**Hand-over note: hinged clamp for KF40 vacuum flanges**

The customer builds vacuum process equipment. Their fitters open and remake pipe joints all day, often with one hand behind a frame. They want a hinged clamp that goes round a made-up flange joint and closes it by hand.

**What it fits (ISO 2861, given)**
- Two flanges, 55 mm outside, rims 3 mm thick, backs sloping 15°; tube up to 44.5 mm.
- Centering ring with a 3.9 mm web and a 42 x 5 mm O-ring. The stack over the rims is 11.0 mm with a new O-ring and 9.9 mm when seated.
- Standard clamp groove: 15 ± 0.5° flanks, 9.8 ± 0.2 mm wide at 55 mm diameter.

**What it must do**
- Go on and come off from the side, with the pipe in place and a new O-ring in the joint.
- Work without tools and without loose pieces to drop. If something is turned, count on 1 N m from gloved fingers.
- Pull the rims down onto the ring's web. No piece may be permanently deformed by this.
- Stay latched if the fastening slackens a little.
- Hold with the line anywhere from high vacuum to 1.5 bar absolute.
- Work from 0 to 150 °C, as lines are baked with the clamp on. It sits outside the vacuum and is wiped with isopropyl alcohol.

**Limits**
- Closed on the joint: 105 x 80 mm across the pipe and 25 mm along it, including anything that turns.
- Mass up to 110 g, since it hangs on thin pipe.

**Business**
- 50,000 a year. A middle-priced product: it must look and feel sound, but buyers compare prices.
- Our maker is a light-metal die caster with a small press and drilling shop. There is money for one large die, not two. Assembly is by hand at a bench press.

# The design

**What the joint asks for**

1. *Travel.* A 15° wedge closes the joint by 2 × tan 15° = 0.54 mm for each millimetre that it moves inward. Taking the stack from 11.0 to 9.9 mm therefore needs about 2 mm of radial travel where the flanks bear, and much more at the free ends of a hinged clamp.

2. *Force.* On an M5 thread, 1 N m gives about 1 / (0.2 × 0.005) = 1,000 N. Pressure is a small load: 0.5 bar over the O-ring's 52 mm outside diameter is 106 N.

**Closing a joint whose thickness varies**

3. *Two half rings, hinged on one side and drawn together by a screw on the other.* An over-centre lever would be quicker. But 0.1 mm of stack thickness moves the free ends by about 0.8 to 1.1 mm, so a lever with a fixed stroke would be slack on one joint and overload the next. A screw takes up the difference.

4. *A swing bolt with a wing nut.* The bolt turns on a pin in the lower half's fork and swings into the upper half's fork, so it never leaves the clamp. M5 suits the halves better. M4 would turn the same torque into 1,250 N, a quarter more on a groove root that is already overloaded (see the check).

5. *Bolt length 51 mm from the pivot.* Over a new O-ring the nut's seat is about 34 mm from the pivot, and the nut stands at about 36.5 mm while the washer passes the lips. Over rings with 5.33 mm cord it stands at about 40 mm, where a 41 mm bolt would leave 1 mm of thread and nothing to keep the nut on. So the bolt has room for the whole 8.5 mm hub and, 0.75 mm from its tip, a 1.5 mm stop pin across it: 40 + 8.5 + 1.5 + 0.75 = 50.75 mm. Closed on a joint, it ends about 8 mm above the top of the ring.

6. *Lips on the upper fork.* They stand 0.6 mm above the seat and hold the washer if the nut slackens. Their 30° ramps let the washer ride out once the nut is backed off. The closed, empty clamp frees after four turns.

**The hinge**

7. *Two pins and a link.* With a single shared pin, halves from one die would most simply have half-width knuckles side by side. Their centres would lie about 8 mm apart, and 1,083 N at 8 mm would twist the halves with 8.7 N m. A central link pulls straight, and the halves open to 177°, so the clamp passes 55 mm flanges easily.

8. *Link load.* The bolt acts 39 mm from the pipe axis and the hinge 36 mm, so the link carries 1,000 × 39 / 36 = 1,083 N. The link is 7.5 x 2 mm with 2.7 mm holes: 1,083 / (4.8 × 2) = 113 MPa. Each 2.5 mm hinge pin is in double shear: 1,083 / (2 × 4.91) = 110 MPa.

9. *Link pitch 13.6 mm.* The play puts the loaded pins 13.8 mm apart. On a 9.9 mm stack, parallel halves would want 14.37 mm. The short link tips them slightly and leaves more room at the lugs: about 3.5 mm on a seated joint, and still about 1 mm if the stack is 0.3 mm thin.

**The groove and the ring**

10. *Land and relief.* The flanks bear over 45° each side of the crown, on the cone of the seated flanges. Beyond that they run out along their tangents to 11.6 mm at the ends, which pass an 11.0 mm stack with 0.3 mm each side. The root, at 59 mm diameter, clears the seated rims by about 2 mm.

11. *Section.* The ring is 71 mm outside with a 48 mm bore, which leaves 6 mm of metal behind the groove. It is 16.5 mm wide near the joint. The bore clears a 44.5 mm tube by (48 − 44.5) / 2 = 1.75 mm.

12. *Aluminium A380.* The halves weigh about 39 g each. In steel the pair would weigh about 225 g, twice the whole allowance.

**One die for two halves**

13. Both halves share the groove, ear, fork and pin positions. A changeable insert at the fork's tip forms the lips or leaves them out. Both are drilled for two pins, and the upper lug's hole stays empty.

14. The groove is an undercut along the pipe, so the die opens across it, toward the open side. The outer sides have 0.8° of draft. The slots have 2° and are narrowest at hinge-pin height, where the die's blades meet.

**A nut for gloved fingers**

15. The wings span 22.5 mm, inside the 25 mm limit through a whole turn. They stand 7.6 mm apart, so the bolt and its 6 mm stop pin pass between them. The nut is aluminium, because zinc would creep at 150 °C.

16. The washer bridges the fork. It spreads 1,000 N over about 40 mm², or 25 MPa. The bare 8.5 mm hub would have about 11 mm² and press with 89 MPa.

**Making**

- Halves: die cast in A380, trimmed, drilled, countersunk, reamed to 2.48 mm and tumbled. The groove's flanks are then sprayed with a molybdenum disulphide dry lubricant, which is baked on. Lower and upper are drilled from opposite sides, so that all pins go in from one side of the clamp.
- Link: pierced and blanked from 2 mm stainless 304, tumbled, passivated. The webs round the holes are 2.4 mm, 1.2 times the thickness.
- Swing bolt: cold headed in 23MnB4, thread rolled, eye and stop pin's hole drilled and deburred, tempered to class 8.8, nickel plated.
- Wing nut: die cast in A380, parted in the plane of the wings, tapped, nickel plated.
- Bought: three hardened stainless dowels, 2.5 m6 x 14 (ISO 8734), one slotted stainless spring pin, 1.5 x 6 (ISO 8752), and one stainless washer, 5.2 x 11.1 x 0.8 mm.

**Assembly**

1. Set the link in the lower half's slot and press in its pin.
2. Set the bolt's eye in the lower fork and press in its pin.
3. Lower the upper half over the link and press in the third pin. Each pin ends about 1.1 mm below both faces.
4. Drop on the washer, run on the nut and press the spring pin through the bolt's end.
5. Try the clamp on a flange gauge, clean and bag. The bag says to tighten by hand only, and again after a first bake.

**Check against the brief**

The model that follows still lacks the flanks' dry lubricant, the heavier ring and the harder link asked for below, which hold up its release.

- *Standard groove:* met where the flanks bear, with 15° and 9.8 mm at 55 mm diameter; missed at the ends, which are opened to 11.6 mm to pass a new O-ring. Question to the buyer: may the ends stay open, as 9.8 mm can't pass 11.0 mm?
- *On and off from the side, new O-ring in place:* met by geometry. Closing takes about 15 turns after latching, the price of a 0.8 mm pitch. Rings with 5.33 mm cord latch too, with the whole hub on the thread, but with only about 0.2 mm to spare below the stop pin.
- *No tools:* partly met. Above a friction of tan 15° = 0.27 the wedge holds itself, so a bare, dry clamp may need a tap to come off. The flanks therefore carry a baked-on dry lubricant. Whether it stays below 0.27 after bakes, isopropyl wipes and daily remaking is to be tested; it loads the groove more.
- *No loose pieces:* met. Counted from the shut, empty clamp, the bolt frees over a new O-ring at about 21 turns. A plain end would let the nut run on and off; the pin across the bolt stops it at about 26.
- *All day, one hand behind a frame:* to be tried in gloves. Wear of the nut's aluminium thread is to be tested too. Question to the buyer: how many closings must it last?
- *Rims down on the web:* to be tested. The two halves press the flanges together with 2,083 / tan(15° + friction angle): 4.8 kN at a friction of 0.15, 2.6 kN at 0.45.
- *No permanent deformation at 1 N m:* missed. The bore edge at the land's ends sees an estimated 188 MPa in compression against a yield of 160, and beds in at the first tightening. The groove root is estimated at 146 MPa. Both are to be tested. On a stack 0.2 mm over nominal the root reaches an estimated 204 MPa, past yield, until the land has bedded. With oiled flanks, 1.5 N m from a strong hand would take the root past yield on any stack, which a ban on tools doesn't prevent. The dry lubricant loads the ring further: at a friction of 0.1 the flanges are pressed with 2,083 / tan 20.7° = 5.5 kN, 15% more than at 0.15. That takes the groove root to about 146 × 1.15 = 168 MPa, past yield at 1 N m even on a nominal stack, and the bore edge to about 216 MPa. The ring needs a heavier section and a more evenly bearing land, sized for coated flanks, thick stacks, a strong hand and 150 °C, and then tested; this draws on the 19 g left, and the bolt's height leaves the ring only 80 − 79 = 1 mm to grow outward. The link's 113 MPa leaves out the peak at its holes, which is about three times as high, while soft 304 yields at about 205 MPa. The link needs half-hard 304, which yields at about 760 MPa, and is then to be tested.
- *Stays latched when slack:* lips provided; to be tested.
- *High vacuum to 1.5 bar absolute:* the force is ample, as vacuum pulls the flanges together and 1.5 bar pushes them apart with 106 N against at least 2.5 kN; tightness is to be tested.
- *0 to 150 °C:* not shown. At 150 °C A380 is weaker and creeps under stresses like the groove root's, so the force left after bakes must be worked out for the heavier ring, then tested. The nut is tightened again after a first bake.
- *Size:* met; about 92 mm from ear to wing tip, 28 mm up to the bolt's pivot + 51 = 79 mm the other way, 22.5 mm along the pipe.
- *Mass:* met as modelled; about 91 g, of which the halves are 78 g. The heavier ring must stay within the 19 g left.
- *One large die:* met, as both halves share it. Whether it can cast 2 × 50,000 = 100,000 halves a year is to be settled with the maker.
- *Price:* not costed. The bolt's heading and tempering and all plating are outside the maker's trades and need quotes.

design.py (build123d, millimetres) builds the pieces and their assembly, and ends with product, the parts list, where each made piece names the folder of its shop programs. Its other words: bodies: what moves as one, the first standing still; joins: how the copies of a body hold; joints: a tree, each at 0 in the pose drawn; after: joints that move first; holds_by: the pair that keeps a setting, or hand, or load; stops: copies that meet at the end of a range; followers: pushed along until they touch; order: each copy with the way it comes from, and how far; show: about six seconds of the product at work; stands: false if it is held, hung or bolted down; yearly: how many are made in a year; spec: the ratings, loads, sizes and flows of such a product.

FILE: design.py
"""Hinged aluminium clamp for KF32/40 vacuum flanges, with swing bolt and wing nut."""
from math import atan, degrees, hypot, radians, tan

from build123d import *


# Groove: KF40 clamp, ISO 2861, on two flanges and their centering ring
FLANGE_D = 55
GROOVE_W = 9.8  # at the flanges' outside diameter
FLANK_ANGLE = 15
STACK_W = 9.9  # two rims of 3 on the ring's web of 3.9
ROOT_D, ROOT_R = 59, 2
LAND_ANGLE = 45  # the flanks bear this far each side of the crown, then run out along their tangents
RELIEF_W = 11.6  # the groove's ends, which pass rims on an unsqueezed O-ring
BORE_D = 48

# Halves: the pipe runs along y through the origin, the die opens along z
RING_D = 71
WIDTH = 16.5  # at the joint faces; the draft leaves 16 at half height
JOINT_Z = 1.3  # half the gap between the halves when their grooves are concentric
LUG_X, LUG_Z = -45.4, 13.5
LIP_X, LIP_W, LIP_H, LIP_R = -44.5, 1.4, 0.6, 0.5
SEAT_D, LIP_RAMP = 12, 30
EAR_R, EAR_BLEND = 6, 10
HINGE_X, PIN_Z = 36, 7
BOLT_X, BOLT_Z = -39, 7.5
PIN_HOLES = (BOLT_X, BOLT_Z), (HINGE_X, PIN_Z)
SLOT_X, SLOT_W = 31.5, 2.4
FORK_X, FORK_W = -34.9, 5.4
EDGE_R, CORNER_R, BORE_EDGE_R = 0.8, 1, 0.3
DRAFT, CORE_DRAFT = 0.8, 2

# Pins: hardened stainless dowels, ISO 8734, pressed into both cheeks
PIN_D, PIN_L, PIN_END_R = 2.5, 14, 0.3
PIN_LEAD_L, PIN_LEAD_ANGLE = 0.4, 15
PIN_HOLE_D, PIN_MOUTH_D = 2.48, 3  # reamed undersize, countersunk where the pin goes in
PIVOT_D = 2.7  # in link and eye

LINK_W, LINK_T = 7.5, 2  # round ends
LINK_PITCH = 2 * (PIN_Z - (PIVOT_D - PIN_D))

# Swing bolt, M5, class 8.8
THREAD_D, PITCH = 5, 0.8
BOLT_L = 51  # pivot to tip
STOP_D, STOP_L, STOP_HOLE_D = 1.52, 6, 1.5  # slotted spring pin, tight in its drilled hole; it keeps the nut on
STOP_Z = BOLT_L - 1.5
TIP_CHAMFER = 0.4
EYE_D, EYE_W = 7.5, 5
NECK_D, NECK_L = 4.4, 7  # the blank of the rolled thread, which is 6g after plating

# Wing nut: die cast and nickel plated; aluminium, as zinc would creep in a bake at 150 C
HUB_D, HUB_TOP_D, HUB_H = 8.5, 6.5, 8.5
WING_SPAN, WING_GAP, WING_H, WING_T = 22.5, 7.6, 19.5, 3
WING_ROOT, WING_WAIST, NOTCH_Z = (2, 0.3), (9.1, 9.5), 8.3
WING_R, WING_EDGE_R = 1, 0.6
RECESS_X, RECESS_TOP, RECESS_FOOT = 5.2, 17.6, 11.4
RECESS_TOP_W, RECESS_FOOT_W, RECESS_ARC = 4.4, 2.1, 7
RECESS_R, RECESS_DEPTH, RECESS_DRAFT = 1.2, 0.5, 40

# Washer, No. 10 light series
WASHER_BORE, WASHER_D, WASHER_T = 5.2, 11.1, 0.8

ABOVE = (Align.CENTER, Align.CENTER, Align.MIN)


def groove():
    """The room for the two flange rims: its land has the cone of the seated flanges, and its ends are relieved."""
    slope, depth = tan(radians(FLANK_ANGLE)), BORE_D / 2
    seated = Pos(0, 0, (GROOVE_W - STACK_W) / 2 / slope)
    with BuildPart() as relief:
        with BuildSketch(Plane.YZ), Locations((0, ROOT_D / 2)):
            Trapezoid(RELIEF_W + (2 * depth + FLANGE_D - ROOT_D) * slope, depth, 90 - FLANK_ANGLE, align=(Align.CENTER, Align.MAX))
        revolve(axis=Axis.Y, revolution_arc=90)
    with BuildPart() as room:
        with BuildSketch(seated * Rot(0, LAND_ANGLE, 0) * Plane.YZ.location) as section, Locations((0, FLANGE_D / 2)):
            Trapezoid(STACK_W + depth * slope, depth, 90 - FLANK_ANGLE)
        revolve(axis=Axis(seated.position, (0, -1, 0)), revolution_arc=LAND_ANGLE)
        extrude(section.sketch, amount=ROOT_D / 2)
        add(relief.part, mode=Mode.INTERSECT)
        mirror(about=Plane.YZ)
        root = room.faces().filter_by(GeomType.CYLINDER).sort_by(Axis.Z)[-1]
        fillet(root.edges().filter_by(GeomType.LINE, reverse=True), ROOT_R)
    return room.part


def slots():
    """The bolt's fork and the link's slot, narrowest at the hinge pin's height, where the die's blades meet."""
    with BuildPart() as room:
        for root, tip, width in ((FORK_X, LUG_X, FORK_W), (SLOT_X, HINGE_X + EAR_R, SLOT_W)):
            with BuildSketch(Plane.XY.offset(PIN_Z)), Locations((tip, 0)):
                RectangleRounded(2 * abs(tip - root), width, EDGE_R)
            extrude(amount=LUG_Z, both=True, taper=-CORE_DRAFT)
    return room.part


def half_casting(lips):
    with BuildPart() as half:
        # Ring, ear and lug
        with BuildSketch(Plane.XZ) as outline:
            Circle(RING_D / 2)
            with Locations((HINGE_X, PIN_Z)):
                Circle(EAR_R)
            tip = LUG_X + LUG_Z * tan(radians(DRAFT))
            Polygon((LUG_X, 0), (0, -LUG_Z), (0, LUG_Z), (tip, LUG_Z), align=None)
            under_ear, over_ear = outline.vertices().filter_by(lambda v: v.X > 0 and v.Y > 0.1).sort_by(Axis.Y)
            fillet(outline.vertices().group_by(Axis.Y)[-1], CORNER_R)
            fillet(outline.vertices().sort_by_distance(over_ear)[0], EAR_BLEND)
            fillet(outline.vertices().sort_by_distance(under_ear)[0], 2 * CORNER_R)
        extrude(amount=WIDTH, both=True)
        # Drafted sides with rounded edges
        with BuildSketch(Plane.YZ):
            lean = RING_D * tan(radians(DRAFT))
            Trapezoid(WIDTH + 2 * lean, 2 * RING_D, 90 - DRAFT)
        extrude(amount=RING_D, both=True, mode=Mode.INTERSECT)
        sides = half.faces().sort_by(Axis.Y)
        fillet(sides[0].edges() + sides[-1].edges(), EDGE_R)
        # Bore and joint faces
        Cylinder(BORE_D / 2, 2 * WIDTH, rotation=(90, 0, -90), mode=Mode.SUBTRACT)
        fillet(half.edges(Select.LAST).filter_by(GeomType.LINE, reverse=True), BORE_EDGE_R)
        with BuildSketch(Plane.XZ) as kept:
            with Locations((0, JOINT_Z)):
                Rectangle(-2 * LUG_X, RING_D, align=(Align.CENTER, Align.MIN))
            Circle(BORE_D / 2, mode=Mode.SUBTRACT)
            fillet(kept.vertices().group_by(Axis.Y)[0], CORNER_R)
        extrude(amount=WIDTH, both=True, mode=Mode.INTERSECT)
        # The lips keep a slightly loose nut on the fork; with the nut backed off, the washer rides up their ramps
        if lips:
            with BuildPart(mode=Mode.PRIVATE) as lip:
                with Locations((LIP_X, 0, LUG_Z + LIP_H)):
                    Box(LIP_W, WIDTH - 2 * CORNER_R, LIP_H + 2 * CORNER_R, align=(Align.CENTER, Align.CENTER, Align.MAX))
                fillet(lip.edges(), LIP_R)
                with Locations((BOLT_X, 0, LUG_Z)):
                    Cone(SEAT_D / 2, SEAT_D, SEAT_D / 2 * tan(radians(LIP_RAMP)), align=ABOVE, mode=Mode.SUBTRACT)
            add(lip.part)
        add(slots(), mode=Mode.SUBTRACT)
        add(groove(), mode=Mode.SUBTRACT)
        fillet(half.edges(Select.LAST).filter_by(lambda e: abs(hypot(e.center().X, e.center().Z) - BORE_D / 2) < 0.001), BORE_EDGE_R)
    return half.part


def drilled(casting, front):
    with BuildPart() as half:
        add(casting)
        with Locations(*[Plane((x, front * WIDTH / 2, z), z_dir=(0, front, 0)) for x, z in PIN_HOLES]):
            CounterSinkHole(PIN_HOLE_D / 2, PIN_MOUTH_D / 2, counter_sink_angle=90)
    return half.part


def make_upper_half():
    return drilled(half_casting(lips=True), front=-1)


def make_lower_half():
    return drilled(half_casting(lips=False), front=1)


def make_link():
    with BuildPart() as link:
        with BuildSketch():
            SlotCenterToCenter(LINK_PITCH, LINK_W, rotation=90)
            with GridLocations(0, LINK_PITCH, 1, 2):
                Circle(PIVOT_D / 2, mode=Mode.SUBTRACT)
        extrude(amount=LINK_T / 2, both=True)
    return link.part


def make_swing_bolt():
    with BuildPart() as bolt:
        # A headed ball, trimmed to two flats
        Sphere(EYE_D / 2)
        Box(2 * EYE_D, EYE_W, 2 * EYE_D, mode=Mode.INTERSECT)
        with BuildSketch():
            Circle(NECK_D / 2)
        extrude(amount=NECK_L)
        with BuildSketch(Plane.XY.offset(NECK_L)):
            Circle(THREAD_D / 2)
        extrude(amount=BOLT_L - NECK_L)
        chamfer(bolt.edges().sort_by(Axis.Z)[-1], TIP_CHAMFER)
        with Locations(Plane.XZ):
            Hole(PIVOT_D / 2)
        with Locations(Plane((0, 0, STOP_Z), z_dir=(0, -1, 0))):
            Hole(STOP_HOLE_D / 2)
    return bolt.part


def nut_casting():
    with BuildPart() as nut:
        # One face of one wing
        with BuildSketch(Plane.XZ) as wing:
            with BuildLine():
                tip = (WING_SPAN / 2, WING_H)
                Polyline(tip, (WING_GAP / 2, WING_H), (WING_GAP / 2, NOTCH_Z), (0, NOTCH_Z), WING_ROOT)
                ThreePointArc(WING_ROOT, WING_WAIST, tip)
            make_face()
            fillet(wing.vertices(), WING_R)
        extrude(amount=WING_T / 2, taper=CORE_DRAFT)
        fillet(nut.faces().sort_by(Axis.Y)[0].edges(), WING_EDGE_R)
        # Its finger recess
        with BuildSketch(Plane.XZ.offset(WING_T / 2)) as recess:
            with BuildLine():
                foot, top = (RECESS_X + RECESS_FOOT_W, RECESS_FOOT), (RECESS_X + RECESS_TOP_W, RECESS_TOP)
                Polyline(top, (RECESS_X, RECESS_TOP), (RECESS_X, RECESS_FOOT), foot)
                RadiusArc(foot, top, -RECESS_ARC)
            make_face()
            fillet(recess.vertices(), RECESS_R)
        extrude(amount=-RECESS_DEPTH, taper=RECESS_DRAFT, mode=Mode.SUBTRACT)
        mirror(about=Plane.XZ)
        mirror(about=Plane.YZ)
        # Hub
        Cone(HUB_D / 2, HUB_TOP_D / 2, HUB_H, align=ABOVE)
    return nut.part


def make_wing_nut():
    with BuildPart() as nut:
        add(nut_casting())
        Hole(THREAD_D / 2)
    return nut.part


def make_pin():
    with BuildPart() as pin:
        with BuildSketch(Plane.XY.offset(PIN_LEAD_L)) as section:
            Circle(PIN_D / 2)
        extrude(amount=PIN_L - PIN_LEAD_L)
        extrude(section.sketch, amount=-PIN_LEAD_L, taper=PIN_LEAD_ANGLE)
        fillet(pin.edges().sort_by(Axis.Z)[-1], PIN_END_R)
    return pin.part


def make_stop_pin():
    with BuildPart() as pin:
        Cylinder(STOP_D / 2, STOP_L)
    return pin.part


def make_washer():
    with BuildPart() as washer:
        Cylinder(WASHER_D / 2, WASHER_T, align=ABOVE)
        Hole(WASHER_BORE / 2)
    return washer.part


# With no flanges in it, the upper half tips about its pin until the lugs meet; the bolt stands square to its seat.
AXIS_Z = RING_D / 2
HINGE_GAP = LINK_PITCH - 2 * (PIN_Z - JOINT_Z)
SHUT = degrees(atan(HINGE_GAP / (HINGE_X - LUG_X - CORNER_R)))
LOWER_PIN = (HINGE_X, 0, AXIS_Z - PIN_Z)
UPPER_PIN = (HINGE_X, 0, AXIS_Z - PIN_Z + LINK_PITCH)
BOLT_PIN = (BOLT_X, 0, AXIS_Z - BOLT_Z)
UPPER_AT = Pos(UPPER_PIN) * Rot(0, -SHUT, 0) * Pos(-HINGE_X, 0, -PIN_Z)
BOLT_AT = Pos(BOLT_PIN) * Rot(0, -SHUT, 0)
SEAT = LUG_Z - (UPPER_AT.inverse() * BOLT_AT).position.Z
NUT_TURN = 12

if __name__ == "__main__":
    pin = make_pin()
    assembly = Compound(children=[
        Location((0, 0, AXIS_Z), (180, 0, 0)) * make_lower_half(),  # Lower half-1
        UPPER_AT * make_upper_half(),  # Upper half-1
        Location(LOWER_PIN, (90, 0, 0)) * Pos(0, LINK_PITCH / 2) * make_link(),  # Link-1
        *[Location(at, (90, 0, 0)) * Pos(0, 0, -PIN_L / 2) * pin for at in (LOWER_PIN, BOLT_PIN, UPPER_PIN)],  # Pin
        BOLT_AT * make_swing_bolt(),  # Swing bolt-1
        BOLT_AT * Pos(0, 0, SEAT) * make_washer(),  # Washer-1
        BOLT_AT * Location((0, 0, SEAT + WASHER_T), (0, 0, NUT_TURN)) * make_wing_nut(),  # Wing nut-1
        BOLT_AT * Location((0, 0, STOP_Z), (90, 0, 0)) * make_stop_pin(),  # Stop pin-1
    ])

BOLT_WAY = list(Plane(BOLT_AT).z_dir)
LOOSE = 4 * 360  # four turns free the empty clamp; over an unsqueezed O-ring it takes 21
END = 360 * (STOP_Z - STOP_D / 2 - HUB_H - WASHER_T - SEAT) / PITCH  # after 26 turns the hub meets the stop pin
LIFT = PITCH * LOOSE / 360  # the loose washer's room under the nut
SWING = [-2, 195]  # inward the washer meets the ring's foot; on flanges the bolt follows the raised fork, up to 7 degrees further
OPENING = [0, 177]  # each hinge pin with the other at rest; once open, the link also rocks 7 degrees inward
RELEASED = {"nut": LOOSE, "swing": 90}
BOLT_N = 1000  # at 1 N m on the nut
LINK_N = round(BOLT_N * -BOLT_X / HINGE_X)  # on flanges, where the lugs stand apart
LAND_ENDS = [(UPPER_AT * Rot(0, side * LAND_ANGLE, 0) * Pos(0, 0, ROOT_D / 2)).position for side in (-1, 1)]
product = {
    "name": "KF32/40 hinged aluminium clamp",
    "yearly": 50000,
    "pieces": {
        "Lower half": {"folder": "lower_half", "material": "aluminium A380", "finish": "aluminium"},
        "Upper half": {"folder": "upper_half", "material": "aluminium A380", "finish": "aluminium"},
        "Link": {"folder": "link", "material": "stainless steel 304", "finish": "stainless"},
        "Swing bolt": {"folder": "swing_bolt", "material": "bolt steel 23MnB4", "finish": "nickel",
                       "threads": [{"male": True, "d": THREAD_D, "pitch": PITCH, "from": [0, 0, NECK_L], "to": [0, 0, BOLT_L]}]},
        "Wing nut": {"folder": "wing_nut", "material": "aluminium A380", "finish": "nickel",
                     "threads": [{"male": False, "d": THREAD_D, "pitch": PITCH, "from": [0, 0, 0], "to": [0, 0, HUB_H]}]},
        "Pin": {"bought": f"hardened dowel pin {PIN_D} m6 x {PIN_L}, stainless C1, ISO 8734", "material": "stainless steel 420", "finish": "stainless", "grams": 0.5},
        "Stop pin": {"bought": f"slotted spring pin {STOP_HOLE_D} x {STOP_L}, stainless, ISO 8752", "material": "stainless steel 420", "finish": "stainless", "grams": 0.1},
        "Washer": {"bought": f"plain washer No. 10 light, NAS1149, {WASHER_BORE} x {WASHER_D} x {WASHER_T}", "material": "stainless steel 304", "finish": "stainless", "grams": 0.5},
    },
    "bodies": {"lower": ["Lower half-1", "Pin-1", "Pin-2"], "link": ["Link-1"], "upper": ["Upper half-1", "Pin-3"],
               "bolt": ["Swing bolt-1", "Stop pin-1"], "washer": ["Washer-1"], "nut": ["Wing nut-1"]},
    "joins": [["Pin-1", "Lower half-1", "press"], ["Pin-2", "Lower half-1", "press"], ["Pin-3", "Upper half-1", "press"], ["Stop pin-1", "Swing bolt-1", "press"]],
    "joints": [
        # The hinges swing by hand only when released; shut, the nut's self-locking thread holds all three
        {"name": "swing", "type": "hinge", "on": "lower", "moves": "bolt", "at": BOLT_PIN, "axis": [0, -1, 0], "range": SWING, "after": {"nut": LOOSE}, "holds_by": "hand"},
        {"name": "nut", "type": "screw", "on": "bolt", "moves": "nut", "at": BOLT_PIN, "axis": BOLT_WAY, "pitch": PITCH, "range": [0, END]},
        {"name": "washer", "type": "slide", "on": "bolt", "moves": "washer", "at": BOLT_PIN, "axis": BOLT_WAY, "range": [0, LIFT]},
        {"name": "link", "type": "hinge", "on": "lower", "moves": "link", "at": LOWER_PIN, "axis": [0, 1, 0], "range": OPENING, "after": RELEASED, "holds_by": "hand"},
        {"name": "open", "type": "hinge", "on": "link", "moves": "upper", "at": UPPER_PIN, "axis": [0, 1, 0], "range": OPENING, "after": RELEASED, "holds_by": "hand"},
    ],
    "followers": [{"joint": "washer", "between": ["Washer-1", "Upper half-1"], "toward": -1}],
    "stops": [
        {"joint": "nut", "at": 0, "between": ["Wing nut-1", "Washer-1"]},
        {"joint": "nut", "at": END, "between": ["Wing nut-1", "Stop pin-1"]},
        {"joint": "swing", "at": SWING[0], "between": ["Washer-1", "Upper half-1"]},
        {"joint": "swing", "at": SWING[1], "between": ["Swing bolt-1", "Lower half-1"]},
        *[{"joint": joint, "at": end, "between": ["Upper half-1", "Lower half-1"]} for joint in ("link", "open") for end in OPENING],
    ],
    "order": [
        {"put": ["Lower half-1"]},
        {"put": ["Link-1"], "from": [0, 0, 1], "travel": 20},
        {"put": ["Pin-1"], "from": [0, -1, 0], "travel": 20},
        {"put": ["Swing bolt-1"], "from": [-1, 0, 0], "travel": 20},
        {"put": ["Pin-2"], "from": [0, -1, 0], "travel": 20},
        {"put": ["Upper half-1"], "from": BOLT_WAY, "travel": 55},
        {"put": ["Pin-3"], "from": [0, -1, 0], "travel": 20},
        {"put": ["Washer-1"], "from": BOLT_WAY, "travel": 40},
        {"put": ["Wing nut-1"], "from": BOLT_WAY, "travel": 40},  # screwed on
        {"put": ["Stop pin-1"], "from": [0, -1, 0], "travel": 20},
    ],
    "show": [
        {"move": {"nut": LOOSE}, "seconds": 1.2},
        {"move": {"swing": 110}, "seconds": 0.7},
        {"move": {"open": 45, "link": 30}, "seconds": 1.1},
        {"move": {"open": 0, "link": 0}, "seconds": 1.1},
        {"move": {"swing": 0}, "seconds": 0.7},
        {"move": {"nut": 0}, "seconds": 1.2},
    ],
    "stands": False,  # it hangs on the flanges that it joins
    "spec": {
        "mates": [["Lower half-1", "KF40 clamp", [0, 0, AXIS_Z], [0, 1, 0]], ["Upper half-1", "KF40 clamp", list(UPPER_AT.position), [0, 1, 0]]],
        "vacuum": [], "wetted": [], "mbar": 1e-8, "bake_c": 150, "range_c": [0, 150], "grams": 91, "size": [None, 16, 79],
        "loads": [
            {"joint": "nut", "newton_metres": 1},
            {"on": "Upper half-1", "newtons": BOLT_N, "way": [0, 0, -1], "at": list((BOLT_AT * Pos(0, 0, SEAT)).position)},
            {"on": "Link-1", "newtons": LINK_N, "way": [0, 0, 1], "at": UPPER_PIN},
            *[{"on": "Upper half-1", "newtons": (BOLT_N + LINK_N) / 2, "way": [0, 0, 1], "at": list(at)} for at in LAND_ENDS],
        ],
    },
}
